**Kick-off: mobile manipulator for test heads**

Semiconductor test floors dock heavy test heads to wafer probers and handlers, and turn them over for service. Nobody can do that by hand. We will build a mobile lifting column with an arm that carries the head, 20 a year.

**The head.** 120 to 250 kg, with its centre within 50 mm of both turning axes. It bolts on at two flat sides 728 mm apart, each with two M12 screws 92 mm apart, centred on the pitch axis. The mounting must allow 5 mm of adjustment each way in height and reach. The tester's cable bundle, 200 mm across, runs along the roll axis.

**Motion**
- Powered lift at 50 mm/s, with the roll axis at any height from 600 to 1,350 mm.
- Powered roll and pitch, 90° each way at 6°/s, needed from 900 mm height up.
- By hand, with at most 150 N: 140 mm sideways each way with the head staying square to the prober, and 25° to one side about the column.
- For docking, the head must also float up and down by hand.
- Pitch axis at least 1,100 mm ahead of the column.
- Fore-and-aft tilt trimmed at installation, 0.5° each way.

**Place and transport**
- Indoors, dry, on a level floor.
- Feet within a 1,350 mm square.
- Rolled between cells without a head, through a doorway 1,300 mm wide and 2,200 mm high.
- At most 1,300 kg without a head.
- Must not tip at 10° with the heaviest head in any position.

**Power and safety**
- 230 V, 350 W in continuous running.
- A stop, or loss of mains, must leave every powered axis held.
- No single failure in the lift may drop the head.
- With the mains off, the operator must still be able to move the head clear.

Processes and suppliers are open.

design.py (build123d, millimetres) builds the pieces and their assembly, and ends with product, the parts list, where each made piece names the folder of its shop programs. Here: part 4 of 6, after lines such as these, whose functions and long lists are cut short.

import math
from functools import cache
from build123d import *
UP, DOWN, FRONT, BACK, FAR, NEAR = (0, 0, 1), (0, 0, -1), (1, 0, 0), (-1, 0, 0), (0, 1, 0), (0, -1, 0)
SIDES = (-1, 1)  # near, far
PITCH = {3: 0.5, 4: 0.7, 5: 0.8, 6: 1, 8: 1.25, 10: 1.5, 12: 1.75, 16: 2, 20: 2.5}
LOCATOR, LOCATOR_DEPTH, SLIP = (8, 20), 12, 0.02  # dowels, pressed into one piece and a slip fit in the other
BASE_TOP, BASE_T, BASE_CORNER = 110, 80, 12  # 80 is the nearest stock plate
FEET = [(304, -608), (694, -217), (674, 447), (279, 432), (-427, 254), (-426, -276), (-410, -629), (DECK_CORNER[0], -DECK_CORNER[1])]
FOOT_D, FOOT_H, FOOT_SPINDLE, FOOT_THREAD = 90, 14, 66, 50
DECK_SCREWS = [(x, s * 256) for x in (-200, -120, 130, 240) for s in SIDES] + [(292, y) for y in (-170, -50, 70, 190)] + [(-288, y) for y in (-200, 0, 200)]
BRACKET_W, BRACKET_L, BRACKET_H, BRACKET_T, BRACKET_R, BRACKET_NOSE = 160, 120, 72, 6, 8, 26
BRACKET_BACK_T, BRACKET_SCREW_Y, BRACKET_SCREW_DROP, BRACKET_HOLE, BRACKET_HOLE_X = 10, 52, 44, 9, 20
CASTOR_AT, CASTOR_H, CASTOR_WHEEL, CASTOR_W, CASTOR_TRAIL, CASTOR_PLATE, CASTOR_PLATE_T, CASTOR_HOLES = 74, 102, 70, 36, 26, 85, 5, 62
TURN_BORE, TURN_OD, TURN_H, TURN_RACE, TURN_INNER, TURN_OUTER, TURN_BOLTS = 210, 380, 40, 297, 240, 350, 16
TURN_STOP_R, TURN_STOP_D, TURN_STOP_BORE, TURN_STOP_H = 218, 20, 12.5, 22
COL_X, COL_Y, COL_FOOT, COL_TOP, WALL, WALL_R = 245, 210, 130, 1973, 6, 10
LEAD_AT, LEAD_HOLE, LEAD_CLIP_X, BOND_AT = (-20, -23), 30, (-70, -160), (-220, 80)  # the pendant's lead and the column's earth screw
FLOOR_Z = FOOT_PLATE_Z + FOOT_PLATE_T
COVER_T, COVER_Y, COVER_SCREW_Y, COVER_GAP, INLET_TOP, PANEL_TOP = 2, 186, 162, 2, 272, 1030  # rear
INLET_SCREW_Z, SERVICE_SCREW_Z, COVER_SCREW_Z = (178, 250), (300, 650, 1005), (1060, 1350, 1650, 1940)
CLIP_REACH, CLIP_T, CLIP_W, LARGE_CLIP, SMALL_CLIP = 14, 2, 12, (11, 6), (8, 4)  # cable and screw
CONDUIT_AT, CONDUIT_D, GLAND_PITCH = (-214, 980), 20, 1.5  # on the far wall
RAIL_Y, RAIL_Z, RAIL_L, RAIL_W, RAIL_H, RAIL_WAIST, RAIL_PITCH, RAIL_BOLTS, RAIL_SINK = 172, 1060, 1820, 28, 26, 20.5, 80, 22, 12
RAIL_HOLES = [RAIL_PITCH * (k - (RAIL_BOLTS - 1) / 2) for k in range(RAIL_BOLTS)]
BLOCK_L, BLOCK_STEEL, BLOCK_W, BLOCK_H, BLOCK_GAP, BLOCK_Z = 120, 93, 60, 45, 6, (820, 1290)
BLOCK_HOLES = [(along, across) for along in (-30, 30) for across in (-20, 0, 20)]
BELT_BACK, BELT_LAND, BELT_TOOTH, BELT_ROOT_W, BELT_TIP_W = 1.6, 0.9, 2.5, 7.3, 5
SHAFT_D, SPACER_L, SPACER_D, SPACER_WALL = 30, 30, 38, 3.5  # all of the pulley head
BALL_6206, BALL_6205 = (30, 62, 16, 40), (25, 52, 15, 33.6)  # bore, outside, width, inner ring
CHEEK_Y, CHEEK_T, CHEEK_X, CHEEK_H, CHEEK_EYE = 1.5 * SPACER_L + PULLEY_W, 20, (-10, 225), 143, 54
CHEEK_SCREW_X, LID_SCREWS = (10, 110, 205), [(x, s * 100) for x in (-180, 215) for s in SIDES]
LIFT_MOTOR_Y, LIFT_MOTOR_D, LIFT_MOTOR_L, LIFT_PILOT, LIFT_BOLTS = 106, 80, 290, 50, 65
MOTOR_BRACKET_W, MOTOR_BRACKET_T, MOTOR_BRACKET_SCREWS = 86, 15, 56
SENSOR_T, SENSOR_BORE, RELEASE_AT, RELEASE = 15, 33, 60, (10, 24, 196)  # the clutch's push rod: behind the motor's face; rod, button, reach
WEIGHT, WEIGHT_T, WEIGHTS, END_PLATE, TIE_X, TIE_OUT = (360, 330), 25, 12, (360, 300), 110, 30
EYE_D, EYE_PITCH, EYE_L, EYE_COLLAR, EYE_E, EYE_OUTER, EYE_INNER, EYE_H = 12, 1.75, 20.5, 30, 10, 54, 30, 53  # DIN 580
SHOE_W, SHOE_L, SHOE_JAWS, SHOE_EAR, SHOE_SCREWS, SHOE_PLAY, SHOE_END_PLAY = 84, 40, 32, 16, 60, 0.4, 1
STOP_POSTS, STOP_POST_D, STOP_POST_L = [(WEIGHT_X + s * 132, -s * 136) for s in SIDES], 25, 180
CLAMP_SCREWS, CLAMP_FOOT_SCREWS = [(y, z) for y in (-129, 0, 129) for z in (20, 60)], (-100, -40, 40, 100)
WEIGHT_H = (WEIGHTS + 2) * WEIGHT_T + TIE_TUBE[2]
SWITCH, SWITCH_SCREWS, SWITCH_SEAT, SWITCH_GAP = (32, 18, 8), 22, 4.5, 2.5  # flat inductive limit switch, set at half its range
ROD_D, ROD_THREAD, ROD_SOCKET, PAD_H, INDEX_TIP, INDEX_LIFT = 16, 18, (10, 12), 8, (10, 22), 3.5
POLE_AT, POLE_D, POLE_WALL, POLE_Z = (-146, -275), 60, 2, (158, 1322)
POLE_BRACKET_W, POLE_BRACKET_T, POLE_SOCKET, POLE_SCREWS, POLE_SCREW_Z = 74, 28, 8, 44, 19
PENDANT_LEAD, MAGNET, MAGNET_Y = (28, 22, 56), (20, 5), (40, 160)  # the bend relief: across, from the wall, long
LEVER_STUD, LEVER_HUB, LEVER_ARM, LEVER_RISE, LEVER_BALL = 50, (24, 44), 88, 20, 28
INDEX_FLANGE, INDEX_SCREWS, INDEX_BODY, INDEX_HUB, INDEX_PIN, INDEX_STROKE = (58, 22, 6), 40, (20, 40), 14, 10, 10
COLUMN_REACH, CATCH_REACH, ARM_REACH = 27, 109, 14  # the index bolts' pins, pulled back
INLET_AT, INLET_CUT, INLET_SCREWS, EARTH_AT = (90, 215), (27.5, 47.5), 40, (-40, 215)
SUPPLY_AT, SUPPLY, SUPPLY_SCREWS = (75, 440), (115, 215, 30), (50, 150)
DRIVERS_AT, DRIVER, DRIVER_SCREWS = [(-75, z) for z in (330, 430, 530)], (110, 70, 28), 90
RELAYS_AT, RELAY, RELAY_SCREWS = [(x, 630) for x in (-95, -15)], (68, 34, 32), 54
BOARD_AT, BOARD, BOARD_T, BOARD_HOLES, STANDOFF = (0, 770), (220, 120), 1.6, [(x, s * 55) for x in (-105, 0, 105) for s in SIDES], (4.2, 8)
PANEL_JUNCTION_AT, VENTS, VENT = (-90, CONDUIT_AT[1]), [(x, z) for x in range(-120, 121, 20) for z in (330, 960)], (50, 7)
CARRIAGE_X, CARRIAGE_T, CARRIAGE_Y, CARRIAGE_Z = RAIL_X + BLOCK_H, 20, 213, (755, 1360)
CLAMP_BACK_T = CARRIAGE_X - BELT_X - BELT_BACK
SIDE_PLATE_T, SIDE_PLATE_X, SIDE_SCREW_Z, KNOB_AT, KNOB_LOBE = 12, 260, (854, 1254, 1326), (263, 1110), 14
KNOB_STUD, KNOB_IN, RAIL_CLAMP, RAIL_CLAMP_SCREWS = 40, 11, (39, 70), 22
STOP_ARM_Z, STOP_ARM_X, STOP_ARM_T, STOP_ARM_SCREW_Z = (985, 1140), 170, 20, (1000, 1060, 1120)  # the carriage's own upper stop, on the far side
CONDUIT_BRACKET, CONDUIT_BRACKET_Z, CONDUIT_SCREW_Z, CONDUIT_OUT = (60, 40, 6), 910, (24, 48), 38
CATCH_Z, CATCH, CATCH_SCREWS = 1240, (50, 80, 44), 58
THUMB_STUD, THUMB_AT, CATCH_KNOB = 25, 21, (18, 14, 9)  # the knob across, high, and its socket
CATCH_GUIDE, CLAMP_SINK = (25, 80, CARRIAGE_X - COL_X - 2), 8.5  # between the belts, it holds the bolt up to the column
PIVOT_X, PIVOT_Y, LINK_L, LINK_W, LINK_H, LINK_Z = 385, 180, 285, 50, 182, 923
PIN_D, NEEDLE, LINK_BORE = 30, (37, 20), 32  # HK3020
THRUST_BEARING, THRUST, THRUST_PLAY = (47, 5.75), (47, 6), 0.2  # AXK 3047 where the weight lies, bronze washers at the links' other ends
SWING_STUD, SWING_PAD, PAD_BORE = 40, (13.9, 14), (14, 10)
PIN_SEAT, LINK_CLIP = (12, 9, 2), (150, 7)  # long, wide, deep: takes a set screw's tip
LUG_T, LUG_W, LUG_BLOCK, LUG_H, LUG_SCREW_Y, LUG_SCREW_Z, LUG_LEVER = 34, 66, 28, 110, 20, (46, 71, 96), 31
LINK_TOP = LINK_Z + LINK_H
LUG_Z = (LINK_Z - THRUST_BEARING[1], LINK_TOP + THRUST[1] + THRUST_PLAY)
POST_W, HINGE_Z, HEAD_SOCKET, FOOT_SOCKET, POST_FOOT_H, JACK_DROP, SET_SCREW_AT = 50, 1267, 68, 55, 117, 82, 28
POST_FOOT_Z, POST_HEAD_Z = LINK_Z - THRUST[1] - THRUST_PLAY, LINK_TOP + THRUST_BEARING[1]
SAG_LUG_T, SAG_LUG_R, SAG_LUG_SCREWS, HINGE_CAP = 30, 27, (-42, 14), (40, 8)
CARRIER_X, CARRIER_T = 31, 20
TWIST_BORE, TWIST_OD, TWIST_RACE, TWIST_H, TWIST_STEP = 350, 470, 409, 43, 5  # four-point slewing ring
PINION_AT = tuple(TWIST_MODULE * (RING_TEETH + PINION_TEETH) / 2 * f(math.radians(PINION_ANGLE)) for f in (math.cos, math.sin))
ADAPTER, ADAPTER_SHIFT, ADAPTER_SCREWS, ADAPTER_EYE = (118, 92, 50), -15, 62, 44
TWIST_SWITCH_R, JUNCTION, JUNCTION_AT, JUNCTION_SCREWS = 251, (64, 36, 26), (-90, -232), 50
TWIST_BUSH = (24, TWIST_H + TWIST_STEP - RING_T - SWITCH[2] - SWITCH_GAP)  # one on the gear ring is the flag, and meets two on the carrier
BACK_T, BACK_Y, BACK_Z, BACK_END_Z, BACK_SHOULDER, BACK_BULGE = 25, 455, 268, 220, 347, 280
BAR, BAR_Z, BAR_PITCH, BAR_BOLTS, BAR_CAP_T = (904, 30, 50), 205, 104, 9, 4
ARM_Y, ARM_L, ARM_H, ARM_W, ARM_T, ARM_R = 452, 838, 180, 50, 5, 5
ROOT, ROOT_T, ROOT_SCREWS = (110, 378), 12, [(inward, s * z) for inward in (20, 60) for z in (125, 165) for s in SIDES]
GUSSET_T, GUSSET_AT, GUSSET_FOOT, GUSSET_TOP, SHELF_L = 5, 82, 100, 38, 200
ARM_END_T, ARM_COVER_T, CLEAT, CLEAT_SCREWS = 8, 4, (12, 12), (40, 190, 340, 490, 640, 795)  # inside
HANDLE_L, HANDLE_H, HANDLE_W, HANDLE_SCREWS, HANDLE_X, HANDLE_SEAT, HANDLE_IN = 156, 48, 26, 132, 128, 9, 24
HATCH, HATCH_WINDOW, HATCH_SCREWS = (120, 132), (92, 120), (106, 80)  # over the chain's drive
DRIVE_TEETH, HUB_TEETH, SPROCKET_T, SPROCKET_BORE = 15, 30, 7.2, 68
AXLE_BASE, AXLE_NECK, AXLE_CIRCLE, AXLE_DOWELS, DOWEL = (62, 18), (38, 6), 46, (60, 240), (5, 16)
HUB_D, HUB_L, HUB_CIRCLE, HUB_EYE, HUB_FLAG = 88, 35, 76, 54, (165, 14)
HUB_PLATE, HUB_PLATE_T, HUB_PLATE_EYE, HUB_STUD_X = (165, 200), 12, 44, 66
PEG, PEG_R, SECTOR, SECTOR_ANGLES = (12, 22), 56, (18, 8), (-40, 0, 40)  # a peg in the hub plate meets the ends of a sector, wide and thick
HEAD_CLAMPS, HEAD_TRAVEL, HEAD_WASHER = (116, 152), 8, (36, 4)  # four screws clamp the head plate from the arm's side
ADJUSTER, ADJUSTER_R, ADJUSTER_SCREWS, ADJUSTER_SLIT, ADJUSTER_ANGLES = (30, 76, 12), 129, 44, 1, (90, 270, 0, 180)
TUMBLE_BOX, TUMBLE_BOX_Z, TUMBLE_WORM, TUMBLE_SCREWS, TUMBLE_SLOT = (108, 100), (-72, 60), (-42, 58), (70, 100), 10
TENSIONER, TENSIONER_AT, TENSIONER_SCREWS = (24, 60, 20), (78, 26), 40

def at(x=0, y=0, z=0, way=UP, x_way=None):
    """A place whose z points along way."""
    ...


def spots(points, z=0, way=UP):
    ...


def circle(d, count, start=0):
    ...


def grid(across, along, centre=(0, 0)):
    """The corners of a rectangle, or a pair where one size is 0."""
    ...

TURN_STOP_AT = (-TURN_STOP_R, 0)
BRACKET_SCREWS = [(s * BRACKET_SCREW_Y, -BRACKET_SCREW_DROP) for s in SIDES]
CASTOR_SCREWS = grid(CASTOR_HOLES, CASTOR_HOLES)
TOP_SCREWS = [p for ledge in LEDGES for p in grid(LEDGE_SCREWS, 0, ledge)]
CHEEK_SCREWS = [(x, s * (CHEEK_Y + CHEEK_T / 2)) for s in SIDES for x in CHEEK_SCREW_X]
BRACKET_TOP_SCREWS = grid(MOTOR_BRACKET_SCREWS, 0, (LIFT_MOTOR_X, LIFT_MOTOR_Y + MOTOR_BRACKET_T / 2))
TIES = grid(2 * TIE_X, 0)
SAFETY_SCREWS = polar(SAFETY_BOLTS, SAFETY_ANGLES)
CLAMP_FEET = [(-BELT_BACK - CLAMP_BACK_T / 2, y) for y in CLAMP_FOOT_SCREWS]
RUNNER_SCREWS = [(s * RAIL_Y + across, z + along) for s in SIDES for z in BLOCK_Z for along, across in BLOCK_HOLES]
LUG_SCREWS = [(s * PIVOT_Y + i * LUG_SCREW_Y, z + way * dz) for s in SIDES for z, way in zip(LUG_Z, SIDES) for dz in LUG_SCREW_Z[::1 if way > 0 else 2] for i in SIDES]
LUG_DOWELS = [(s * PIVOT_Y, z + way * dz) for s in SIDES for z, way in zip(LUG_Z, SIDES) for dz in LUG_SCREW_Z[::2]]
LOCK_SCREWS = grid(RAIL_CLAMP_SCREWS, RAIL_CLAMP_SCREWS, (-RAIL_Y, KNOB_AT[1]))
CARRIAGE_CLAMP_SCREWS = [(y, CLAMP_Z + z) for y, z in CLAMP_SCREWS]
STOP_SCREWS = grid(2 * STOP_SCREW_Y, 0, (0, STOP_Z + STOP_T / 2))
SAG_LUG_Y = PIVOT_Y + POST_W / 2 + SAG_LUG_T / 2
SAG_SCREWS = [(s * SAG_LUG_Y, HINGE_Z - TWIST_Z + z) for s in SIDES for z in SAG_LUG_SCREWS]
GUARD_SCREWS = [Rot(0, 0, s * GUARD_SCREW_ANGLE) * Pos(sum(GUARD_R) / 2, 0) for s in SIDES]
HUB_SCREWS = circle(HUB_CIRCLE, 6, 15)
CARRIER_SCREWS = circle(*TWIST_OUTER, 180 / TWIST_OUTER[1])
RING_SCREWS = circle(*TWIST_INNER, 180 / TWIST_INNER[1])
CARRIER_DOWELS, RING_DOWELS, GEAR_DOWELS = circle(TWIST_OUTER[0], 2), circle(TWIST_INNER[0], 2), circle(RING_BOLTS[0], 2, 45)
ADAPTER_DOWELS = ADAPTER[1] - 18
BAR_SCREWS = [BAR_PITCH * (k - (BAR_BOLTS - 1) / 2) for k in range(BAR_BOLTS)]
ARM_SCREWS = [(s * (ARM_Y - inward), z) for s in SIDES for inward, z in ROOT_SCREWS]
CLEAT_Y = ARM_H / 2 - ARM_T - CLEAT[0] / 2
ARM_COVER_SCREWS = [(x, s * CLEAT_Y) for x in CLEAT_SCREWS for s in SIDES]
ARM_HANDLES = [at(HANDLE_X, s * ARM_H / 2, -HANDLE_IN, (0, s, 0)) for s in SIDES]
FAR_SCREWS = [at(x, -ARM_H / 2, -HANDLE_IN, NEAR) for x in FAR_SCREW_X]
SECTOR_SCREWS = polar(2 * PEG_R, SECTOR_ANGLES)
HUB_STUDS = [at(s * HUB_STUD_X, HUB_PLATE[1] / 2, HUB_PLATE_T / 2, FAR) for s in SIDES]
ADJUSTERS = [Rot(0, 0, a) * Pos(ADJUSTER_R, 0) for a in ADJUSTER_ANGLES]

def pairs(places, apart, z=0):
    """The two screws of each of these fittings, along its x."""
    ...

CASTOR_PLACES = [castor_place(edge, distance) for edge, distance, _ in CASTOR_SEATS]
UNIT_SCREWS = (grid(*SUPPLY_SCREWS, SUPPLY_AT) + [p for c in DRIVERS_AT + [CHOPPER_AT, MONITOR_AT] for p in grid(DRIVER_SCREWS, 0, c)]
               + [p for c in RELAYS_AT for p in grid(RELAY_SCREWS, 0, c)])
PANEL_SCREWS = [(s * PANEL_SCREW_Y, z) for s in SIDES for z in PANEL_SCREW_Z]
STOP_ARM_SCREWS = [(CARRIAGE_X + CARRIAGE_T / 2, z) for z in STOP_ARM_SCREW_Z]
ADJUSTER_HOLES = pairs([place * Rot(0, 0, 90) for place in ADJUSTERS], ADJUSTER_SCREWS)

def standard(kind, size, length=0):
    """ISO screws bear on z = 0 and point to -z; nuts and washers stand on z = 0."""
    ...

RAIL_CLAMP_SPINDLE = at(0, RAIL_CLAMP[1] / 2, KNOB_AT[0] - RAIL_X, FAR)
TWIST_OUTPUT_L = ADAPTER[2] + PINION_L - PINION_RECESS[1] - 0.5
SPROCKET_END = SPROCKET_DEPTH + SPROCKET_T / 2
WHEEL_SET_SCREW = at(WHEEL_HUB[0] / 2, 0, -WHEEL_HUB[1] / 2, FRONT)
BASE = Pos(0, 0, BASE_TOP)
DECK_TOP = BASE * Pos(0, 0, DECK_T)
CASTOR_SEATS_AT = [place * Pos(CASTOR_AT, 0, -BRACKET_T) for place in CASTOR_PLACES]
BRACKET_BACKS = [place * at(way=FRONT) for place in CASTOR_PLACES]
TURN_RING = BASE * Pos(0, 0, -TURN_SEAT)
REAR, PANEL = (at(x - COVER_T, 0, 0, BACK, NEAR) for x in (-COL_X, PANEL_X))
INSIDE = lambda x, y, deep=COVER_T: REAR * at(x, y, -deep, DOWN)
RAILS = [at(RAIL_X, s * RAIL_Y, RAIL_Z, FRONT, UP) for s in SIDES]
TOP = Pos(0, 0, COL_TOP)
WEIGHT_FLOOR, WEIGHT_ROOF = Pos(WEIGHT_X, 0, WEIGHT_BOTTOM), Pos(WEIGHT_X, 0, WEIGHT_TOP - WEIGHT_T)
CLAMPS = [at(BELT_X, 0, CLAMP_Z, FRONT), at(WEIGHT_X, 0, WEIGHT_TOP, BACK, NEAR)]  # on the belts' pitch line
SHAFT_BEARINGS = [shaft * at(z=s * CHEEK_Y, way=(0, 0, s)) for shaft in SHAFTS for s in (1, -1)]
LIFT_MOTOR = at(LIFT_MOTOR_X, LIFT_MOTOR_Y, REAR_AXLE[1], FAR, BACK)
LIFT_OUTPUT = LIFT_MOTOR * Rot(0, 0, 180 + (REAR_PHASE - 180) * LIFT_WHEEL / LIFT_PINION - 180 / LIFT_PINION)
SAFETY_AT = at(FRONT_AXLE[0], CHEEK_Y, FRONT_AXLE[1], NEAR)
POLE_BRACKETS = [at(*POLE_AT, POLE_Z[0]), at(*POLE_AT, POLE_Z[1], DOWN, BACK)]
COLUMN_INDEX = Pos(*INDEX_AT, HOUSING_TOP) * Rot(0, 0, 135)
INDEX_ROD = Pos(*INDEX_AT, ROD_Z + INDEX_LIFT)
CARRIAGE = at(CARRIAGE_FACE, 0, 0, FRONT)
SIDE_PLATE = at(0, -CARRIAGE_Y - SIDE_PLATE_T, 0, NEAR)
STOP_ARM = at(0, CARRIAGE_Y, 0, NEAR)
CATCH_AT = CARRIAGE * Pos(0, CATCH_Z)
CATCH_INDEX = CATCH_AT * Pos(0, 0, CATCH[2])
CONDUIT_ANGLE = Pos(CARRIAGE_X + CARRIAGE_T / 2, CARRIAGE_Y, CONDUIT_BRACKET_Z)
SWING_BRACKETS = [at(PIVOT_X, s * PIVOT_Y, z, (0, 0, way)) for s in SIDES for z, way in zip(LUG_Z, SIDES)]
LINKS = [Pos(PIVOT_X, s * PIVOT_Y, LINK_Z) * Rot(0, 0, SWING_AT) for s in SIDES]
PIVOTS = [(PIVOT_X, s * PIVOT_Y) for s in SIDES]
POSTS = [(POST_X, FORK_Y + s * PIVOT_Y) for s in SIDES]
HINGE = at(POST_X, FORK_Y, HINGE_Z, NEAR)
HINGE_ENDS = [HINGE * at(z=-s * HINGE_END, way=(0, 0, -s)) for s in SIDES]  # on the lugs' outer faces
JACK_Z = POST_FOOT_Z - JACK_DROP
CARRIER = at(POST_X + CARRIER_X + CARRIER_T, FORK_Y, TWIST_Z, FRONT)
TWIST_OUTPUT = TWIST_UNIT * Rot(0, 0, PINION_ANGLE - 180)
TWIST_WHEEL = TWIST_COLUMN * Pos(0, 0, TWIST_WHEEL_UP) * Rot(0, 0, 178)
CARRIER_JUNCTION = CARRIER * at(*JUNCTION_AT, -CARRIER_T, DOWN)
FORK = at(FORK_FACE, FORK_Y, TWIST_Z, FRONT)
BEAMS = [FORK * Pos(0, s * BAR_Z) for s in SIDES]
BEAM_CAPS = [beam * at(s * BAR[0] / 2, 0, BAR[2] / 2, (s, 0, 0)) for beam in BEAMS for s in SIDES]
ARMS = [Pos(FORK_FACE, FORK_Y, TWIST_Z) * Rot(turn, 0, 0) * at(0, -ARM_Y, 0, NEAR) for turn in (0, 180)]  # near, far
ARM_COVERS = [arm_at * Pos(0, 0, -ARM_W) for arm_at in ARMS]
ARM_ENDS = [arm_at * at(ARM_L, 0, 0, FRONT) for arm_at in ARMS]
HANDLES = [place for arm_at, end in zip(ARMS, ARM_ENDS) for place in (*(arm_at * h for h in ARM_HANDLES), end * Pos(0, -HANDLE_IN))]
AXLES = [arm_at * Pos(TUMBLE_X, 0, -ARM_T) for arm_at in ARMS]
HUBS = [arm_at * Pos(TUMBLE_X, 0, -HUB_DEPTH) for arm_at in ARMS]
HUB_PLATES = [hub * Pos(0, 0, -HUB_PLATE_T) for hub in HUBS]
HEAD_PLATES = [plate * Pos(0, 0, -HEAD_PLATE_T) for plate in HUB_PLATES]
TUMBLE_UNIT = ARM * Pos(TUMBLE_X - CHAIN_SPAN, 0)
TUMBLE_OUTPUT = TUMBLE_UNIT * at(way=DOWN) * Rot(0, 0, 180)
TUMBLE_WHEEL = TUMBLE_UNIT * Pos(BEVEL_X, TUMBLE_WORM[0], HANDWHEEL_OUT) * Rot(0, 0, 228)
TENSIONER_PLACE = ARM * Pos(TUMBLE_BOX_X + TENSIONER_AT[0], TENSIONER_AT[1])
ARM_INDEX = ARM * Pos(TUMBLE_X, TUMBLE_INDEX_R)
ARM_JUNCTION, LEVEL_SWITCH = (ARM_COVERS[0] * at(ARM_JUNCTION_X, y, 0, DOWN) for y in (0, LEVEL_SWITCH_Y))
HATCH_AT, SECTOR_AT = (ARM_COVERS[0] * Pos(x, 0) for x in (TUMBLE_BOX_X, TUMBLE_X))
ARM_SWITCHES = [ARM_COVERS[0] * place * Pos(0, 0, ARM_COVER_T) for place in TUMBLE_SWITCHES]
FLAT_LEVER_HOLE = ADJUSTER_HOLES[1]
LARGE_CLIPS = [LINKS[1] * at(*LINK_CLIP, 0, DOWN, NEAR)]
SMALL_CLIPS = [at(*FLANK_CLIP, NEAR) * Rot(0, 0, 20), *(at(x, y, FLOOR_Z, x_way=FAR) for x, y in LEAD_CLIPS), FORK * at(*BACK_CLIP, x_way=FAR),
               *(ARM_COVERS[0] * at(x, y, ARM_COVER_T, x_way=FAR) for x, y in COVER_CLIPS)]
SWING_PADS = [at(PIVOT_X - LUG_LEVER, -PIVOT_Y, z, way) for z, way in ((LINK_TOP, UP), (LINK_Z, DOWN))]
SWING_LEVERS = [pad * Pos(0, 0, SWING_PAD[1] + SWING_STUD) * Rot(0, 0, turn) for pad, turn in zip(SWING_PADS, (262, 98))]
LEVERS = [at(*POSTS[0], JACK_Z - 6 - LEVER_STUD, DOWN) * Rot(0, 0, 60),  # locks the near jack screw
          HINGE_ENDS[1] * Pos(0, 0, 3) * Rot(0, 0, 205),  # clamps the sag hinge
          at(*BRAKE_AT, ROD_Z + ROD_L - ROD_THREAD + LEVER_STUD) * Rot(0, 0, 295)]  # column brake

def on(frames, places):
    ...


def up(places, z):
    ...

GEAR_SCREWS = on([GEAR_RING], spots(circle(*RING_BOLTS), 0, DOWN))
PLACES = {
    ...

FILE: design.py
    "Conduit gland": [at(CONDUIT_AT[0], COL_Y, CONDUIT_AT[1], FAR), CONDUIT_ANGLE * at(0, CONDUIT_OUT, 0, DOWN)],
    "Swing bracket": SWING_BRACKETS,
    "Swing link": LINKS,
    "Needle bearing": on(LINKS, [Pos(x, 0, z) for x in (0, LINK_L) for z in (THRUST_PLAY, LINK_H - THRUST_PLAY - NEEDLE[1])]),
    "Inner pin": spots(PIVOTS, LUG_Z[0] - LUG_T),
    "Outer pin": [at(x, y, POST_FOOT_Z - FOOT_SOCKET + THRUST_PLAY, x_way=BACK) for x, y in POSTS],
    "Thrust bearing": spots(PIVOTS, LUG_Z[0]) + spots(POSTS, LINK_TOP),
    "Thrust washer": spots(PIVOTS, LINK_TOP + THRUST_PLAY) + spots(POSTS, POST_FOOT_Z),
    "Swing pad": SWING_PADS,
    "Swing lever": SWING_LEVERS,
    "Swing lever ball": SWING_LEVERS,
    "Post head": spots(POSTS, POST_HEAD_Z),
    "Post foot": spots(POSTS, POST_FOOT_Z),
    "Sag lug": up([HINGE], SAG_LUG_Y) + up([HINGE], -SAG_LUG_Y),
    "Lever": LEVERS,
    "Lever ball": LEVERS,
    "Guide beam": BEAMS,
    "Beam cap": BEAM_CAPS,
    "Arm root": on(ARMS, [at(way=FRONT, x_way=DOWN)]),
    "Shelf": on(ARMS, [at(ROOT_T, s * (ARM_H - GUSSET_T) / 2, -ARM_W, FAR) for s in SIDES]),
    "Gusset": on(ARMS, [at(ROOT_T, s * ARM_H / 2, -GUSSET_AT, (0, 0, s)) for s in SIDES]),
    "Arm end": ARM_ENDS,
    "Cleat": on(ARMS, [Pos(0, s * CLEAT_Y, ARM_COVER_T - ARM_W) for s in SIDES]),
    "Handle": HANDLES[:1] + HANDLES[2:],
    "Switch handle": HANDLES[1:2],  # on top of the near arm
    "Axle": AXLES,
    "Hub": HUBS,
    "Hub bearing inner": on(HUBS, [Pos(), Pos(0, 0, BALL_6206[2])]),
    "Hub bearing outer": on(HUBS, [Pos(), Pos(0, 0, BALL_6206[2])]),
    "Hub plate": HUB_PLATES,
    "Head plate": HEAD_PLATES,
    "Head washer": on(HUB_PLATES, spots(grid(*HEAD_CLAMPS), HUB_PLATE_T)),
    "Adjuster": on(HUB_PLATES, ADJUSTERS),
}

SHAFT_ENDS = up(SHAFT_BEARINGS, BALL_6206[2])
OUTPUT_ENDS = [LIFT_OUTPUT * Pos(0, 0, MOTOR_BRACKET_T + SPACER_L), TWIST_OUTPUT * Pos(0, 0, TWIST_OUTPUT_L + 0.5), TUMBLE_OUTPUT * Pos(0, 0, SPROCKET_END)]
TIE_TOPS = on([WEIGHT_ROOF], spots(TIES, WEIGHT_T))
TUMBLE_BOX_SCREWS = on([TUMBLE_UNIT], spots(grid(*TUMBLE_SCREWS), -ARM_T, DOWN))
JACKS = [at(x + CARRIER_X - 80, y, JACK_Z, BACK) for x, y in POSTS]

# Standard parts: standard, size, length, places
FASTENERS = {
    "Foot nut": ("ISO4035", 20, 0, on([BASE], spots(FEET, -BASE_T, DOWN))),
    "Deck screw": ("ISO7380", 6, 12, on([DECK_TOP], spots(DECK_SCREWS))),
    "Turn stop screw": ("ISO4762", 12, 40, [BASE * Pos(*TURN_STOP_AT, TURN_STOP_H)]),
    "Bracket screw": ("ISO4762", 12, 30, on(BRACKET_BACKS, spots(BRACKET_SCREWS, BRACKET_BACK_T))),
    "Castor screw": ("ISO10642", 6, 20, on(CASTOR_SEATS_AT, spots(CASTOR_SCREWS, BRACKET_T))),
    "Castor nut": ("ISO4032", 6, 0, on(CASTOR_SEATS_AT, spots(CASTOR_SCREWS, -CASTOR_PLATE_T, DOWN))),
    "Turn outer screw": ("ISO4762", 12, 45, on([TURN_RING], spots(circle(TURN_OUTER, TURN_BOLTS), TURN_H - 13))),
    "Turn inner screw": ("ISO4762", 12, 40, spots(circle(TURN_INNER, TURN_BOLTS), FLOOR_Z)),
    "Rail screw": ("ISO4762", 8, 35, on(RAILS, spots([(x, 0) for x in RAIL_HOLES], RAIL_H - RAIL_SINK))),
    "Pole screw": ("ISO4762", 8, 20, on(POLE_BRACKETS, pairs([at(0, WALL - COL_Y - POLE_AT[1], POLE_SCREW_Z, FAR)], POLE_SCREWS))),
    "Cover screw": ("ISO7380", 5, 8, on([REAR], spots([(s * COVER_SCREW_Y, z) for z in INLET_SCREW_Z + SERVICE_SCREW_Z + COVER_SCREW_Z for s in SIDES]))),
    "Panel screw": ("ISO7380", 5, 8, on([PANEL], spots(PANEL_SCREWS))),
    "Lid screw": ("ISO7380", 5, 12, on([TOP], spots(LID_SCREWS, COVER_T))),
    "Unit screw": ("ISO7380", 4, 6, on([PANEL], spots(UNIT_SCREWS, -COVER_T, DOWN))),
    "Inlet screw": ("ISO4762", 3, 10, on([REAR], spots(grid(INLET_SCREWS, 0, INLET_AT), 3))),
    "Inlet nut": ("ISO4032", 3, 0, [INSIDE(*p) for p in grid(INLET_SCREWS, 0, INLET_AT)]),
    "Earth stud": ("ISO4762", 5, 16, [REAR * Pos(*EARTH_AT)]),
    "Earth washer": ("DIN6798", 5, 0, [INSIDE(*EARTH_AT)]),
    "Earth nut": ("ISO4032", 5, 0, [INSIDE(*EARTH_AT, COVER_T + 0.6)]),
    "Bond washer": ("DIN6798", 5, 0, spots([BOND_AT], FLOOR_Z)),
    "Bond screw": ("ISO4762", 5, 10, spots([BOND_AT], FLOOR_Z + 0.6)),
    "Large clip screw": ("ISO7380", LARGE_CLIP[1], 8, up(LARGE_CLIPS, CLIP_T)),
    "Small clip screw": ("ISO7380", SMALL_CLIP[1], 8, up(SMALL_CLIPS, CLIP_T)),
    "Index tip": ("ISO2338", *INDEX_TIP, [INDEX_ROD * Pos(0, 0, ROD_SOCKET[1] - INDEX_TIP[1])]),
    "Terminal screw": ("ISO7380", 4, 35, on([PANEL], spots(grid(JUNCTION_SCREWS, 0, PANEL_JUNCTION_AT), -COVER_T, DOWN))),
    "Terminal nut": ("ISO4032", 4, 0, pairs(PLACES["Junction box"][2:], JUNCTION_SCREWS, JUNCTION[2])),
    "Board screw": ("ISO4762", 3, 6, up(PLACES["Standoff"], STANDOFF[1] + BOARD_T)),
    "Top screw": ("ISO10642", 8, 30, on([TOP], spots(TOP_SCREWS))),
    "Hanger screw": ("ISO10642", 8, 30, on([TOP], spots(BRACKET_TOP_SCREWS))),
    "Cheek screw": ("ISO10642", 10, 35, on([TOP], spots(CHEEK_SCREWS + STOP_POSTS))),
    "Lift motor screw": ("ISO4762", 6, 20, on([LIFT_MOTOR], spots(circle(LIFT_BOLTS, 4, 45), MOTOR_BRACKET_T - 7))),
    "Sensor screw": ("ISO4762", 6, 20, on([LIFT_MOTOR], spots(circle(LIFT_BOLTS, 4), -7))),
    "Safety screw": ("ISO4762", 8, 35, on([SAFETY_AT], spots(SAFETY_SCREWS, -CHEEK_T, DOWN))),
    "Shaft washer": ("ISO7093", 12, 0, SHAFT_ENDS),
    "Shaft screw": ("ISO4017", 12, 25, up(SHAFT_ENDS, 3)),
    "Output washer": ("ISO7093", 10, 0, OUTPUT_ENDS),
    "Output screw": ("ISO4762", 10, 20, up(OUTPUT_ENDS, 2.5)),
    "Tie rod": ("ROD", 20, WEIGHT_H + TIE_OUT, up(TIE_TOPS, TIE_OUT)),
    "Tie washer": ("ISO7089", 20, 0, TIE_TOPS),
    "Tie nut": ("ISO4032", 20, 0, up(TIE_TOPS, 3)),
    "Shoe washer": ("ISO7093", 6, 0, pairs(PLACES["Guide shoe"], SHOE_SCREWS, SHOE_EAR)),
    "Shoe screw": ("ISO4762", 6, 30, pairs(PLACES["Guide shoe"], SHOE_SCREWS, SHOE_EAR + 1.6)),
    "Clamp foot screw": ("ISO10642", 10, 50, on([WEIGHT_ROOF], spots(CLAMP_FEET, 0, DOWN))),
    "Weight clamp screw": ("ISO4762", 8, 40, on(CLAMPS[1:], spots(CLAMP_SCREWS, BELT_BACK + CLAMP_BACK_T))),
    "Carriage clamp screw": ("ISO4762", 8, 55, on([CARRIAGE], spots(CARRIAGE_CLAMP_SCREWS, -CLAMP_SINK))),
    "Runner screw": ("ISO4762", 8, 20, on([CARRIAGE], spots(RUNNER_SCREWS, -9))),
    "Side screw": ("ISO10642", 6, 20, on([SIDE_PLATE], spots([(CARRIAGE_X + CARRIAGE_T / 2, z) for z in SIDE_SCREW_Z]))),
    "Rail clamp screw": ("ISO4762", 6, 20, on([CARRIAGE], spots(LOCK_SCREWS, -7))),
    "Stop arm screw": ("ISO4762", 8, 35, on([STOP_ARM], spots(STOP_ARM_SCREWS, -STOP_ARM_T, DOWN))),
    "Catch screw": ("ISO4762", 8, 70, on([CATCH_AT], spots(grid(0, CATCH_SCREWS), CATCH[2] - 9))),
    "Index screw": ("ISO4762", 5, 16, pairs([COLUMN_INDEX, CATCH_INDEX, ARM_INDEX], INDEX_SCREWS, INDEX_FLANGE[2])),
    "Conduit screw": ("ISO4762", 6, 16, on([CONDUIT_ANGLE], [at(0, CONDUIT_BRACKET[2], z, FAR) for z in CONDUIT_SCREW_Z])),
    "Swing stop screw": ("ISO4762", 8, 35, on([CARRIAGE], spots(STOP_SCREWS, -CARRIAGE_T, DOWN))),
    "Lug screw": ("ISO4762", 10, 35, on([CARRIAGE], spots(LUG_SCREWS, LUG_BLOCK - 11))),
    "Lug dowel": ("ISO2338", *LOCATOR, on([CARRIAGE], spots(LUG_DOWELS, -LOCATOR_DEPTH))),
    "Inner set screw": ("ISO4026", 8, 16, on(SWING_BRACKETS, [at(PIN_D / 2 - PIN_SEAT[2] + 16, 0, LUG_T / 2, FRONT)])),
    "Post set screw": ("ISO4026", 8, 12, [at(x - PIN_D / 2 + PIN_SEAT[2] - 12, y, z, BACK) for z in (POST_FOOT_Z - SET_SCREW_AT, POST_HEAD_Z + SET_SCREW_AT, HINGE_Z) for x, y in POSTS]),
    "Jack screw": ("ISO4017", 12, 80, JACKS),
    "Jack nut": ("ISO4032", 12, 0, [at(x - POST_W / 2, y, JACK_Z, BACK) for x, y in POSTS]),
    "Hinge screw": ("ISO10642", 10, 30, up(HINGE_ENDS[:1], HINGE_CAP[1])),
    "Hinge washer": ("ISO7093", 12, 0, HINGE_ENDS[1:]),
    "Sag screw": ("ISO4762", 10, 20, on([CARRIER], spots(SAG_SCREWS, -11))),
    "Carrier screw": ("ISO4762", 10, 30, on([CARRIER], spots(CARRIER_SCREWS, 11 - CARRIER_T, DOWN))),
    "Carrier dowel": ("ISO2338", *LOCATOR, on([CARRIER], spots(CARRIER_DOWELS, -LOCATOR_DEPTH) + spots(grid(0, ADAPTER_DOWELS, PINION_AT), LOCATOR_DEPTH - CARRIER_T, DOWN))),
    "Adapter screw": ("ISO4762", 8, 75, on([CARRIER], spots(grid(ADAPTER_SCREWS, ADAPTER_SCREWS, PINION_AT), -9))),
    "Wheel set screw": ("ISO4026", 6, 6, on([TWIST_WHEEL, TUMBLE_WHEEL], [WHEEL_SET_SCREW])),
    "Switch screw": ("ISO4762", 3, 10, pairs(PLACES["Limit switch"], SWITCH_SCREWS, SWITCH_SEAT)),
    "Arm switch screw": ("ISO4762", 3, 8, pairs(ARM_SWITCHES + [LEVEL_SWITCH], SWITCH_SCREWS, SWITCH_SEAT)),
    "Guard screw": ("ISO10642", 5, 50, on(PLACES["Pinion guard"][-1:], GUARD_SCREWS)),
    "Junction screw": ("ISO4762", 4, 35, pairs([CARRIER_JUNCTION], JUNCTION_SCREWS, JUNCTION[2])),
    "Arm junction screw": ("ISO4762", 4, 30, pairs([ARM_JUNCTION], JUNCTION_SCREWS, JUNCTION[2])),
    "Ring screw": ("ISO4762", 8, 55, on([CARRIER], spots(RING_SCREWS, TWIST_STEP + 9, DOWN))),
    "Gear screw": ("ISO4762", 8, 35, GEAR_SCREWS[1:]),
    "Ring dowel": ("ISO2338", *LOCATOR, on([FORK], spots(RING_DOWELS + GEAR_DOWELS, LOCATOR_DEPTH - BACK_T, DOWN))),
    "Twist stop screw": ("ISO4762", 8, 25, up(PLACES["Twist stop"][:2], TWIST_BUSH[1] - 9)),
    "Flag screw": ("ISO4762", 8, 45, up(PLACES["Twist stop"][2:], TWIST_BUSH[1] - 9)),
    "Beam screw": ("ISO4762", 12, 55, on(BEAMS, spots([(x, 0) for x in BAR_SCREWS], BAR[2] - 13))),
    "Cap screw": ("ISO10642", 4, 12, up(BEAM_CAPS, BAR_CAP_T)),
    "Root screw": ("ISO4762", 10, 35, on([FORK], spots(ARM_SCREWS, -BACK_T, DOWN))),
    "Handle screw": ("ISO4762", 6, 20, pairs(HANDLES, HANDLE_SCREWS, HANDLE_SEAT)),
    "Handle nut": ("ISO4032", 6, 0, pairs(on(ARMS, [place * at(z=-ARM_T, way=DOWN) for place in ARM_HANDLES]), HANDLE_SCREWS)),
    "Arm cover screw": ("ISO10642", 5, 12, on(ARM_COVERS, spots(ARM_COVER_SCREWS, 0, DOWN))),
    "Hatch screw": ("ISO7380", 4, 6, on([HATCH_AT], spots(grid(*HATCH_SCREWS), -COVER_T, DOWN))),
    "Far arm screw": ("ISO7380", 4, 6, on(ARMS[1:], FAR_SCREWS)),
    "Sector screw": ("ISO10642", 5, 12, on([SECTOR_AT], spots(SECTOR_SCREWS, ARM_COVER_T))),
    "Tumble peg": ("ISO2338", *PEG, [HUB_PLATES[0] * Pos(-PEG_R, 0)]),
    "Hub stud": ("ISO4762", 4, 8, on(HUB_PLATES[:1], HUB_STUDS)),
    "Axle screw": ("ISO10642", 6, 16, on(AXLES, spots(circle(AXLE_CIRCLE, 6, 90), ARM_T))),
    "Axle dowel": ("ISO2338", *DOWEL, on(AXLES, [Rot(0, 0, a) * Pos(AXLE_CIRCLE / 2, 0, ARM_T - DOWEL[1]) for a in AXLE_DOWELS])),
    "Axle washer": ("ISO7093", 12, 0, on(HUBS, [at(way=DOWN)])),
    "Axle end screw": ("ISO4017", 12, 25, on(HUBS, [at(z=-3, way=DOWN)])),
    "Sprocket screw": ("ISO7380", 6, 20, on(HUBS[:1], spots(HUB_SCREWS, HUB_L + SPROCKET_T))),
    "Tumble flag": ("ISO4762", 6, 6, [HUBS[0] * Rot(0, 0, HUB_FLAG[0]) * at(HUB_D / 2, 0, HUB_L - HUB_FLAG[1], FRONT)]),
    "Hub screw": ("ISO10642", 6, 25, on(HUB_PLATES, spots(HUB_SCREWS, 0, DOWN))),
    "Head screw": ("ISO4017", 6, 25, up(PLACES["Head washer"], HEAD_WASHER[1])),
    "Adjuster screw": ("ISO7380", 6, 25, up(on(HUB_PLATES[:1], [h for h in ADJUSTER_HOLES if h is not FLAT_LEVER_HOLE]) + on(HUB_PLATES[1:], ADJUSTER_HOLES), ADJUSTER[2])),
    "Height jack": ("ISO4026", 6, 45, on(HUB_PLATES, [at(0, s * (HUB_PLATE[1] / 2 + 45), ADJUSTER[2] / 2, (0, s, 0)) for s in SIDES])),
    "Reach jack": ("ISO4026", 6, 45, on(HUB_PLATES, [at(s * (HUB_PLATE[0] / 2 + 45), 0, ADJUSTER[2] / 2, (s, 0, 0)) for s in SIDES])),
    "Tumble box washer": ("ISO7089", 8, 0, TUMBLE_BOX_SCREWS),
    "Tumble box screw": ("ISO4762", 8, 20, up(TUMBLE_BOX_SCREWS, 1.6)),
    "Tensioner screw": ("ISO4762", 5, 25, on([TENSIONER_PLACE], spots(grid(0, TENSIONER_SCREWS), TENSIONER[2]))),
    "Chain jack": ("ISO4026", 8, 40, [TUMBLE_UNIT * at(TUMBLE_BOX[0] / 2 + 40, TENSIONER_AT[1], TENSIONER[2] / 2, FRONT)]),
}
PLACES.update({name: row[3] for name, row in FASTENERS.items()})


def copies(name, shape=None):
    shape = shape or standard(*FASTENERS[name][:3])
    return [place * shape for place in PLACES[name]]


# ---------------------------------------------------------------- parts lists

STEEL, ALUMINIUM, STAINLESS, SHAFT_STEEL = "mild steel S235", "aluminium 6061-T6", "stainless steel 304", "hardened shaft steel"
WHITE, GREY, BLACK, ANODISED, RED = "#ecebe6 paint", "#a7acb1 paint", "#17181b paint", "#1b1c1f anodised", "#d2281e plastic"

MADE = {  # material and finish
    (STEEL, GREY): ["Base frame"],
    (STEEL, WHITE): ["Castor bracket", "Bracket back", "Near wall", "Far wall", "Column front", "Skirt", "Guide bar", "Ledge", "Switch pad", "Panel strip", "Stop block",
                     "Lock housing", "Lock lid", "Inlet plate", "Near arm", "Far arm", "Arm root", "Gusset", "Shelf", "Arm end", "Cleat"],
    ("structural steel S355", WHITE): ["Foot plate"],  # 175 MPa round the bearing's screws under the rated load
    (STEEL, "zinc steel"): ["Turn stop", "Lock rod", "Electrics panel", "Spacer", "Stop post", "Weight", "Weight floor", "Weight roof", "Tie tube", "Slotted weight", "Trim weight",
                            "Twist stop", "Tumble stop", "Bolt guide"],
    (STEEL, "steel"): ["Nut bar"],
    (STAINLESS, "stainless steel"): ["Deck", "Pole", "Hinge cap", "Adjuster"],
    (ALUMINIUM, "aluminium"): ["Pole bracket", "Top plate", "Near cheek", "Far cheek", "Motor bracket", "Belt clamp", "Clamp back", "Catch block", "Catch guide", "Hub", "Hub plate", "Head plate"],
    (ALUMINIUM, ANODISED): ["Carriage plate", "Side plate", "Stop arm", "Conduit bracket", "Swing bracket", "Swing link", "Swing stop", "Post head", "Post foot", "Sag lug"],
    (ALUMINIUM, WHITE): ["Lid", "Rear cover", "Service cover", "Carrier", "Drive adapter", "Back plate", "Guide beam", "Near cover", "Far cover", "Hatch", "Tensioner"],
    (SHAFT_STEEL, "steel"): ["Pulley shaft", "Inner pin", "Outer pin", "Hinge pin"],
    ("steel C45", "blackened steel"): ["Lift wheel", "Lift pinion", "Twist pinion", "Gear ring", "Axle", "Head washer"],
    ("acetal (POM)", "black plastic"): ["Guide shoe", "Beam cap", "Pinion guard"],
    ("phosphor bronze", "bronze"): ["Thrust washer"],
    ("acrylic", "clear"): ["Pane"],
    ("FR4", "green"): ["Interface board"],
}


def thread(size, place, depth, male=False, pitch=None):
    """From the place, against its z."""
    return {"male": male, "d": size, "pitch": pitch or PITCH[size], "from": list(place.position), "to": list((place * Pos(0, 0, -depth)).position)}


def holes(size, places, depth):
    return [thread(size, place, depth) for place in places]


def stud(size, length, z=0, pitch=None):
    return [thread(size, Pos(0, 0, z), length, True, pitch)]


def base_holes(points):
    return holes(4, spots(points, 0, DOWN), 6)


BOLT_BODY = ("stainless steel", "stainless steel", 68, [])
WHEEL_COUPLING = ("steel", "steel", 75, holes(6, [WHEEL_SET_SCREW], 6))
BOUGHT = {  # what is ordered: each piece with its material, finish, grams and threads
    "levelling foot, M20, 90 across, stainless steel": {"Foot": ("stainless steel", "stainless steel", 700, stud(20, FOOT_SPINDLE - FOOT_H - 2, FOOT_SPINDLE))},
    "circular level 24 with M6 stud": {"Level": ("stainless steel", "stainless steel", 30, stud(6, 12))},
    "heavy swivel castor, cast polyamide wheel 70 x 36, 600 kg": {
        "Castor plate": ("steel", "zinc steel", 420, []), "Castor fork": ("steel", "zinc steel", 480, []), "Castor wheel": ("PA6", "black plastic", 160, [])},
    "bolted crossed roller bearing 210 x 380 x 40, static 281 kN": {
        "Turn outer ring": ("steel", "steel", 11895, []), "Turn inner ring": ("steel", "steel", 9405, holes(12, spots(circle(TURN_INNER, TURN_BOLTS), TURN_H), TURN_H))},
    "four-point slewing ring bearing 350 x 470 x 48, sealed, static 300 kN": {
        "Twist outer ring": ("steel", "#b4b8bc paint", 13200, holes(10, spots(CARRIER_SCREWS, 0, DOWN), 24)), "Twist inner ring": ("steel", "#b4b8bc paint", 10900, [])},
    "profile rail and carriage 30, long": {
        "Rail": ("steel", "blackened steel", 4.47 * RAIL_L, []), "Runner block": ("steel", "steel", 1160, holes(8, spots(BLOCK_HOLES, BLOCK_H), 11))},
    "self-adhesive cover strip 18 x 0.3 for profile rail 30": {"Rail strip": ("stainless steel", "stainless steel", 77, [])},
    "hand clamping element for profile rail 30, two jaws, 2000 N at 15 N m, spindle M10": {
        "Rail clamp": ("steel", "blackened steel", 600, holes(6, spots(grid(RAIL_CLAMP_SCREWS, RAIL_CLAMP_SCREWS), BLOCK_H), 9) + holes(10, [RAIL_CLAMP_SPINDLE], KNOB_IN + 3))},
    "steel-filled epoxy casting resin for machine seats": {"Rail bed": ("epoxy resin", "#2a2b2e plastic", 220, []), "Turn bed": ("epoxy resin", "#2a2b2e plastic", 205, [])},
    "needle thrust bearing AXK 3047 with its washers AS and LS, 30 x 47 x 5.75": {"Thrust bearing": ("steel", "steel", 40, [])},
    "friction puck 14 x 14, sintered lining": {"Swing pad": ("sintered friction lining", "bronze", 12, [])},
    "swivel thrust pad 16 with sintered friction lining, press-in stud 10": {"Brake pad": ("sintered friction lining", "bronze", 9, []), "Pad stud": ("steel", "steel", 8, [])},
    "centrifugal safety catch, bore 30 with keyway, 400 N m, trips at 24 rpm either way": {
        "Safety catch": ("steel", "zinc steel", 1150, holes(8, spots(SAFETY_SCREWS, 0, DOWN), 18)), "Safety hub": ("steel", "steel", 360, [])},
    "reaction torque sensor 80 x 15, 120 N m, 24 V, with a window contact that is closed within 5 N m": {
        "Torque sensor": ("stainless steel", "stainless steel", 420, holes(6, spots(circle(LIFT_BOLTS, 4, 45)), SENSOR_T))},
    "eye bolt DIN580 M12, 340 kg, steel C15E, zinc-plated": {"Eye bolt": ("forged steel C15E", "zinc steel", 163, stud(EYE_D, EYE_L))},
    "headed pin 12 x 195": {"Keeper pin": ("steel", "zinc steel", 190, [])},
    "ball bearing 6206-2RS, 30 x 62 x 16": {
        "Shaft bearing inner": ("steel", "steel", 70, []), "Shaft bearing outer": ("steel", "steel", 130, []),
        "Hub bearing inner": ("steel", "steel", 70, []), "Hub bearing outer": ("steel", "steel", 130, [])},
    "BEARING 6205": {"Pinion bearing inner": ("steel", "steel", 45, []), "Pinion bearing outer": ("steel", "steel", 85, [])},
    "drawn cup needle bearing HK3020, 30 x 37 x 20": {"Needle bearing": ("steel", "steel", 40, [])},
    "open timing belt AT10 x 100, polyurethane with steel cords, 1880 long, working load 16 kN": {"Belt": ("TPU", "#f4f4f0 plastic", 1180, [])},
    "timing pulley AT10, 48 teeth, for 100 belt, bore 30 with keyway": {"Front pulley": ("aluminium", "aluminium", 4700, [])},
    "timing pulley AT10, 30 teeth, flanged, for 100 belt, bore 30 with keyway": {"Rear pulley": ("aluminium", "aluminium", 1700, [])},
    "parallel key DIN 6885 A 8 x 7 x 50": {"Long key": ("steel", "steel", 21, [])},
    "parallel key DIN 6885 A 8 x 7 x 28": {"Wheel key": ("steel", "steel", 12, [])},
    "parallel key DIN 6885 A 8 x 7 x 22": {"Short key": ("steel", "steel", 9, [])},
    "rubber buffer 40 x 30 with M8 stud": {"Buffer": ("rubber", "black rubber", 60, stud(8, 16))},
    "rubber buffer 30 x 20 with M8 stud": {"Carriage buffer": ("rubber", "black rubber", 30, stud(8, 16))},
    "planetary gear motor 24 V 200 W, 3000 rpm, 200:1, with spring brake and spring-applied clutch with hand release": {
        "Lift motor": ("steel", BLACK, 6200, holes(6, spots(circle(LIFT_BOLTS, 4)), 14)), "Clutch release": ("steel", "#d2281e paint", 150, []),
        "Lift output": ("steel", "steel", 400, holes(10, [at(z=MOTOR_BRACKET_T + SPACER_L - 0.5)], 20))},
    "gear motor 24 V 100 W, 3000 rpm, with spring brake and hand release, planetary stage 12:1 and worm gearbox 50:1": {
        "Twist box": ("aluminium", "#d9dadb paint", 2600, holes(8, spots(grid(ADAPTER_SCREWS, ADAPTER_SCREWS)), 16)),
        "Twist stage": ("aluminium", "aluminium", 1700, []), "Twist motor": ("steel", BLACK, 1900, []), "Twist motor cap": ("aluminium", "aluminium", 120, []),
        "Twist release": ("steel", BLACK, 30, []), "Twist worm": ("steel", "steel", 250, []), "Twist output": ("steel", "steel", 1100, holes(10, [at(z=TWIST_OUTPUT_L)], 20))},
    "gear motor 24 V 60 W, 3000 rpm, with spring brake and hand release, planetary stage 30:1 and worm gearbox 50:1 with hand shaft": {
        "Tumble box": ("aluminium", WHITE, 3000, holes(8, spots(grid(*TUMBLE_SCREWS), 0, DOWN), 16)),
        "Tumble stage": ("aluminium", "aluminium", 1500, []), "Tumble motor": ("steel", BLACK, 800, []), "Tumble motor cap": ("aluminium", "aluminium", 70, []),
        "Tumble release": ("steel", BLACK, 30, []), "Tumble worm": ("steel", "steel", 240, []), "Tumble hand shaft": ("steel", "steel", 110, []),
        "Tumble output": ("steel", "steel", 950, holes(10, [at(z=SPROCKET_END - 0.5)], 20))},
    "disengaging safety handwheel 160 with revolving grip, bore 14": {
        "Twist handwheel": ("PA6-GF30", "black plastic", 480, []), "Twist wheel cap": ("PA6", "#c9cacb plastic", 5, []), "Twist wheel hub": WHEEL_COUPLING},
    "disengaging safety handwheel 125 with revolving grip, bore 14": {
        "Tumble handwheel": ("PA6-GF30", "black plastic", 300, []), "Tumble wheel cap": ("PA6", "#c9cacb plastic", 5, []), "Tumble wheel hub": WHEEL_COUPLING},
    "roller chain 08B-1, 108 links": {"Chain": ("steel", "blackened steel", 950, [])},
    "sprocket 08B-1, 15 teeth, bore 25 with keyway": {"Drive sprocket": ("steel", "steel", 210, [])},
    "plate sprocket 08B-1, 30 teeth, bored and drilled": {"Hub sprocket": ("steel", "steel", 420, [])},
    "bridge handle, 132 centres": {"Handle": ("PA6-GF30", "black plastic", 70, [])},
    "bridge handle, 132 centres, with hold-to-run switch 24 V 1 A, normally open, lead through its foot": {"Switch handle": ("PA6-GF30", "black plastic", 90, [])},
    "adjustable clamping lever with pressed-on ball knob, stud M10 x 50": {"Lever": ("stainless steel", "stainless steel", 230, stud(10, LEVER_STUD)), "Lever ball": ("bakelite", "black plastic", 14, [])},
    "adjustable clamping lever with pressed-on ball knob, stud M10 x 40": {
        "Swing lever": ("stainless steel", "stainless steel", 225, stud(10, SWING_STUD)), "Swing lever ball": ("bakelite", "black plastic", 14, [])},
    "flat clamping lever 62, stud M6 x 25": {"Flat lever": ("stainless steel", "stainless steel", 50, stud(6, 25))},
    "star knob 40, stud M10 x 40": {"Star knob": ("PA6", "black plastic", 50, stud(10, KNOB_STUD))},
    "thumb screw with knob 20, stud M6 x 25": {"Thumb screw": ("PA6", "black plastic", 10, stud(6, THUMB_STUD))},
    "keyhole button 12 with M5 stud": {"Hanger": ("stainless steel", "stainless steel", 3, stud(5, WALL))},
    "flanged index bolt 10 with rest, stroke 10, hardened pin with M10 end": {
        "Column bolt": BOLT_BODY, "Column pin": ("steel", "steel", 41, stud(10, 18, 18 - COLUMN_REACH)), "Column bolt lever": ("PA6", "black plastic", 7, [])},
    "flanged index bolt 10 with rest and knob, stroke 10, long hardened pin": {
        "Catch bolt": BOLT_BODY, "Catch pin": ("steel", "steel", 96, []), "Catch lever": ("PA6", RED, 7, []), "Catch knob": ("stainless steel", "stainless steel", 20, [])},
    "flanged index bolt 10 with rest, stroke 10, hardened pin": {"Arm bolt": BOLT_BODY, "Arm pin": ("steel", "steel", 33, []), "Arm bolt lever": ("PA6", "black plastic", 7, [])},
    "hole plug 40": {"Cap": ("PA6", "black plastic", 6, [])},
    "hole plug 16, wall 5": {"Hole plug": ("PA6", "#b9bec6 plastic", 0.7, [])},
    "slotted cable duct 25 x 25, self-adhesive, 820 long": {"Cable duct": ("PVC", "#8d9094 plastic", 125, [])},
    "conduit gland M20 for corrugated conduit 20": {"Conduit gland": ("PA6", "black plastic", 15, stud(20, 9, 0, GLAND_PITCH))},
    "rubber grommet, hole 15, wall 5": {"Grommet": ("rubber", "black rubber", 2, [])},
    "rubber grommet, hole 30, wall 15": {"Floor grommet": ("rubber", "black rubber", 5, [])},
    "cable clamp, P-clip 11 for M6": {"Large clip": ("PA6", "black plastic", 1.1, [])},
    "cable clamp, P-clip 8 for M4": {"Small clip": ("PA6", "black plastic", 0.9, [])},
    "hand pendant 24 V with six interlocked hold-to-run keys, spring-return selector for reset and float, three lamps and two-channel emergency stop": {
        "Pendant": ("ABS", "#55585c plastic", 420, []), "Key panel": ("PC", "#d8d8d8 plastic", 4, []), "Lamp panel": ("PC", "#d8d8d8 plastic", 3, []),
        "Pendant key": ("ABS", "black plastic", 1, []), "Pendant lamp": ("PC", "black plastic", 0.07, []), "Selector": ("ABS", "black plastic", 4, []), "Stop button": ("PC", RED, 20, [])},
    "mains inlet IEC 60320 C14, 230 V 10 A, with two-pole switch, fuse and filter": {"Mains inlet": ("PA6", "black plastic", 35, [])},
    "switching power supply, enclosed, 230 V to 24 V, 350 W, 14.6 A": {"Power supply": ("aluminium", "aluminium", 760, base_holes(grid(*SUPPLY_SCREWS)))},
    "four-quadrant motor driver 24 V 15 A with current limit and a contact that closes while the motor has torque": {"Driver": ("aluminium", "black plastic", 220, base_holes(grid(DRIVER_SCREWS, 0)))},
    "brake chopper with resistor for a 24 V rail, cuts in at 27 V, 100 W": {"Brake chopper": ("aluminium", "aluminium", 230, base_holes(grid(DRIVER_SCREWS, 0)))},
    "safety relay 24 V coil, force-guided contacts 25 A": {"Stop relay": ("PA6", "#e3b617 plastic", 110, base_holes(grid(RELAY_SCREWS, 0)))},
    "emergency stop monitor 24 V, two channels with cross-fault detection, monitored reset and feedback loop": {"Safety monitor": ("PA6", "#e3b617 plastic", 160, base_holes(grid(DRIVER_SCREWS, 0)))},
    "flat inductive limit switch 24 V, two-wire, normally closed, 100 mA, range 5": {"Limit switch": ("PA6", "black plastic", 15, [])},
    "flat inductive limit switch 24 V, two-wire, normally closed, 100 mA, range 5, sensing at its side": {"Tumble switch": ("PA6", "black plastic", 15, [])},
    "flat tilt switch 24 V, two-wire, closed within 20 degrees of level, 100 mA": {"Level switch": ("PA6", "black plastic", 15, [])},
    "junction box 64 x 36 x 26 with terminals, 24 V 10 A": {"Junction box": ("PA6", "#8d9094 plastic", 60, [])},
}
PLANNED = {  # threads of made pieces that a gland or a screw with a nut goes into
    "Far wall": [thread(20, at(CONDUIT_AT[0], COL_Y, CONDUIT_AT[1], FAR), WALL, pitch=GLAND_PITCH)],
    "Conduit bracket": [thread(20, at(0, CONDUIT_OUT, 0, DOWN), CONDUIT_BRACKET[2], pitch=GLAND_PITCH)],
    "Weight floor": holes(20, spots(TIES, WEIGHT_T), WEIGHT_T),
    "Post foot": holes(12, [at(-POST_W / 2, 0, -JACK_DROP, BACK)], POST_W),
}
BLACKENED, WASHER_NAMES = ("Beam screw", "Cap screw"), {"ISO7093": "large washer ISO 7093,", "DIN6798": "toothed lock washer DIN 6798,"}


def parts_list():
    pieces = {name: {"folder": name.lower().replace(" ", "_"), "material": material, "finish": finish} for (material, finish), names in MADE.items() for name in names}
    for name, threads in PLANNED.items():
        pieces[name]["threads"] = threads
    pieces |= {"Standoff": {"bought": f"STANDOFF M3x{STANDOFF[1]}"}, "Magnet": {"bought": f"MAGNET {MAGNET[0]}x{MAGNET[1]}"}}
    for ordered, parts in BOUGHT.items():
        for name, (material, finish, grams, threads) in parts.items():
            pieces[name] = {"bought": ordered, "material": material, "finish": finish, "grams": round(grams, 2)} | ({"threads": threads} if threads else {})
    for name, (kind, size, length, _) in FASTENERS.items():
        code = f"{kind} {'' if kind == 'ISO2338' else 'M'}{size}" + (f"x{length}" if length else "")
        pieces[name] = {"bought": f"{WASHER_NAMES[kind]} M{size}" if kind in WASHER_NAMES else code, "finish": "blackened steel" if name in BLACKENED else "zinc steel"}
    return pieces


def every(*names):
    return [f"{name}-{k + 1}" for name in names for k in range(len(PLACES[name]))]


def some(name, first, last=None):
    return [f"{name}-{k}" for k in range(first, (last or first) + 1)]


def share(k, among, *names):
    """The k-th of equal shares of each piece's copies."""
    return [copy for name in names for copy in every(name)[k * len(PLACES[name]) // among:(k + 1) * len(PLACES[name]) // among]]


def place_of(copy):
    name, number = copy.rsplit("-", 1)
    return PLACES[name][int(number) - 1]


def heading(place, way=UP):
    """Where a direction of this place points in the product."""
    return [round(c, 6) + 0 for c in (place * Pos(way)).position - place.position]


def hinge(name, on_body, moves, place, **more):
    return {"name": name, "type": "hinge", "on": on_body, "moves": moves, "at": list(place.position), "axis": heading(place)} | more


def index(name, on_body, place, unit):
    return {"name": name, "type": "slide", "on": on_body, "moves": name, "at": list(place.position), "axis": heading(place, DOWN), "range": [0, INDEX_STROKE],
            "holds_by": [f"{unit} bolt-1", f"{unit} pin-1"]}


def joined(how, firsts, seconds):
    """In pairs; the shorter list is shared out among the longer."""
    return [[copy, seconds[k * len(seconds) // len(firsts)], how] for k, copy in enumerate(firsts)]


# ---------------------------------------------------------------- order of assembly


def put(items, way=None, travel=100):
    return [{"put": items} | ({"from": list(way), "travel": travel} if way else {})]


def fit(items, travel=None, way=UP):
    """Each copy comes in along an axis of its own; a screw from its length away."""
    ways = {}
    for copy in items:
        ways.setdefault(tuple(heading(place_of(copy), way)), []).append(copy)
    length = FASTENERS.get(items[0].rsplit("-", 1)[0], [0, 0, 0])[2]
    return [step for along, same in ways.items() for step in put(same, along, travel or length + 20)]


def singly(items, way, travel=100):
    return [step for copy in items for step in put([copy], way, travel)]


def poured(name):
    return [{"put": every(name), "in_place": "poured"}]


def aside(name, steps, way, travel):
    return [{"group": name, "steps": steps}, *put(["@" + name], way, travel)]


def base_steps():
    steps = put(every("Base frame"))
    for k in range(1, len(FEET) + 1):
        steps += aside(f"foot {k}", put(some("Foot", k)) + put(some("Foot nut", k), UP, 70), DOWN, 80)
    steps += fit(every("Deck")) + fit(every("Deck screw")) + fit(every("Level"))
    for k, place in enumerate(CASTOR_PLACES):
        bracket = put(some("Castor bracket", k + 1)) + put(some("Bracket back", k + 1), DOWN)
        steps += aside(f"castor bracket {k + 1}", bracket, heading(place, FRONT), 60) + fit(share(k, 4, "Bracket screw"))
        nuts = [put([nut], heading(place, Vector(*screw).normalized()), 30)[0] for nut, screw in zip(share(k, 4, "Castor nut"), CASTOR_SCREWS)]
        steps += aside(f"castor {k + 1}", put(share(k, 4, "Castor plate", "Castor fork", "Castor wheel")) + nuts, DOWN, 100)
    steps += fit(every("Castor screw")) + put(every("Turn outer ring", "Turn inner ring"), UP) + fit(every("Turn outer screw"))
    return steps + fit(every("Turn stop"), 60) + fit(every("Turn stop screw")) + clip_steps("Small", 1) + poured("Turn bed")


def column_steps():
    weldment = put(every("Skirt")) + put(every("Near wall"), UP) + put(every("Foot plate"), FAR) + put(every("Far wall"), FAR, 150) + put(every("Column front"), FRONT)
    weldment += put(every("Guide bar"), UP, 1900) + put(every("Switch pad"), UP, 1900) + put(every("Panel strip"), UP, 1900) + put(every("Ledge"), UP)
    weldment += put(every("Stop block"), FAR) + put(every("Lock housing"), NEAR) + put(every("Lock lid"), UP)
    steps = aside("column", weldment + lock_steps(), UP, 100) + fit(every("Turn inner screw")) + put(every("Nut bar"), BACK, 40) + poured("Rail bed")
    steps += put(every("Rail"), FRONT) + fit(every("Rail screw")) + put(every("Rail strip"), FRONT) + fit(every("Hole plug"), 30)
    steps += put(every("Runner block")[::2], UP, 1300) + put(every("Rail clamp"), UP, 1000) + put(every("Runner block")[1::2], UP, 800)
    steps += fit(some("Limit switch", 1, 3), 40) + fit(some("Switch screw", 1, 6)) + fit(some("Buffer", 1, 2) + every("Carriage buffer"), 40)
    steps += fit(every("Floor grommet", "Bond washer"), 30) + fit(every("Bond screw")) + clip_steps("Small", 2, 3) + put(every("Cable duct"), FRONT, 20) + fit(every("Hanger"), 20)
    pole = put(some("Pole bracket", 1)) + put(every("Pole"), UP) + put(some("Pole bracket", 2), UP)
    return steps + aside("pole", pole, NEAR, 60) + fit(every("Pole screw")) + fit(every("Cap"))


def clip_steps(size, first, last=None):
    return fit(some(size + " clip", first, last), 20) + fit(some(size + " clip screw", first, last))


def lock_steps():
    """The rods go in from below, before the column is set on its bearing."""
    brake = aside("brake rod", put(some("Lock rod", 1)) + put(every("Pad stud", "Brake pad"), DOWN), DOWN, 750)
    return brake + aside("index rod", put(some("Lock rod", 2)) + put(every("Index tip"), DOWN), DOWN, 750)


def weight_steps():
    roof = put(every("Weight roof")) + put(some("Clamp back", 2), UP) + fit(every("Clamp foot screw"))
    stack = put(every("Weight floor")) + fit(every("Tie rod"), 60) + singly(every("Weight"), UP, 600) + put(every("Tie tube"), UP, 260) + aside("weight roof", roof, UP, 100)
    stack += fit(every("Tie washer"), 60) + fit(every("Tie nut"), 60) + fit(every("Eye bolt"), 40) + fit(every("Guide shoe")) + fit(every("Shoe washer")) + fit(every("Shoe screw"))
    return aside("counterweight", stack, UP, 1500)  # by its eyes on a spreader, and without the slotted plates


def head_steps():
    steps = put(every("Near cheek"))
    for k in range(2):
        steps += put([every(f"Shaft bearing {ring}")[2 * k] for ring in ("inner", "outer")], FAR)
    for k, pulley in enumerate(("Front pulley", "Rear pulley")):
        spacers, far_end = share(k, 2, "Spacer"), every("Lift wheel") if k else every("Safety catch", "Safety hub")
        shaft = put(some("Pulley shaft", k + 1)) + put(spacers[:1], FAR, 200) + fit(share(k, 2, "Long key"), 20, FRONT)
        shaft += put(some(pulley, 1), NEAR, 200) + put(some(pulley, 2), FAR, 200) + put(spacers[1:], NEAR)
        shaft += fit(some("Wheel key", k + 1), 20, FRONT) + put(far_end, FAR)
        steps += aside(pulley.lower() + " shaft", shaft, FAR, 60)
    cheek_steps = put(every("Far cheek")) + [step for k in (1, 3) for step in put([every(f"Shaft bearing {ring}")[k] for ring in ("inner", "outer")], NEAR)]
    steps += aside("far cheek", cheek_steps, FAR, 60) + fit(every("Safety screw")) + fit(every("Shaft washer")) + fit(every("Shaft screw"))
    drive = put(every("Lift motor", "Lift output", "Clutch release")) + put(every("Torque sensor"), FAR) + fit(every("Sensor screw"))
    drive += put(every("Motor bracket"), FAR) + fit(every("Lift motor screw")) + key_step(1) + output_steps(0, every("Lift pinion"))
    steps += put(every("Top plate"), UP) + fit(some("Cheek screw", 1, 6)) + aside("lift drive", drive, BACK, 100) + fit(every("Hanger screw"))
    steps += put(every("Stop post"), DOWN) + fit(some("Cheek screw", 7, 8)) + fit(some("Buffer", 3, 4), 40)
    return [{"group": "pulley head", "steps": steps}, {"put": ["@pulley head"], "path": [[-24, 0, 0], [0, 0, 300]]}, *fit(every("Top screw"))]


def key_step(number):
    return fit(some("Short key", number), 20, FRONT)


def output_steps(k, wheel):
    """Wheel, washer and screw on a gear unit's shaft."""
    return fit(wheel, 80) + fit(share(k, 3, "Output washer"), 30) + fit(share(k, 3, "Output screw"))
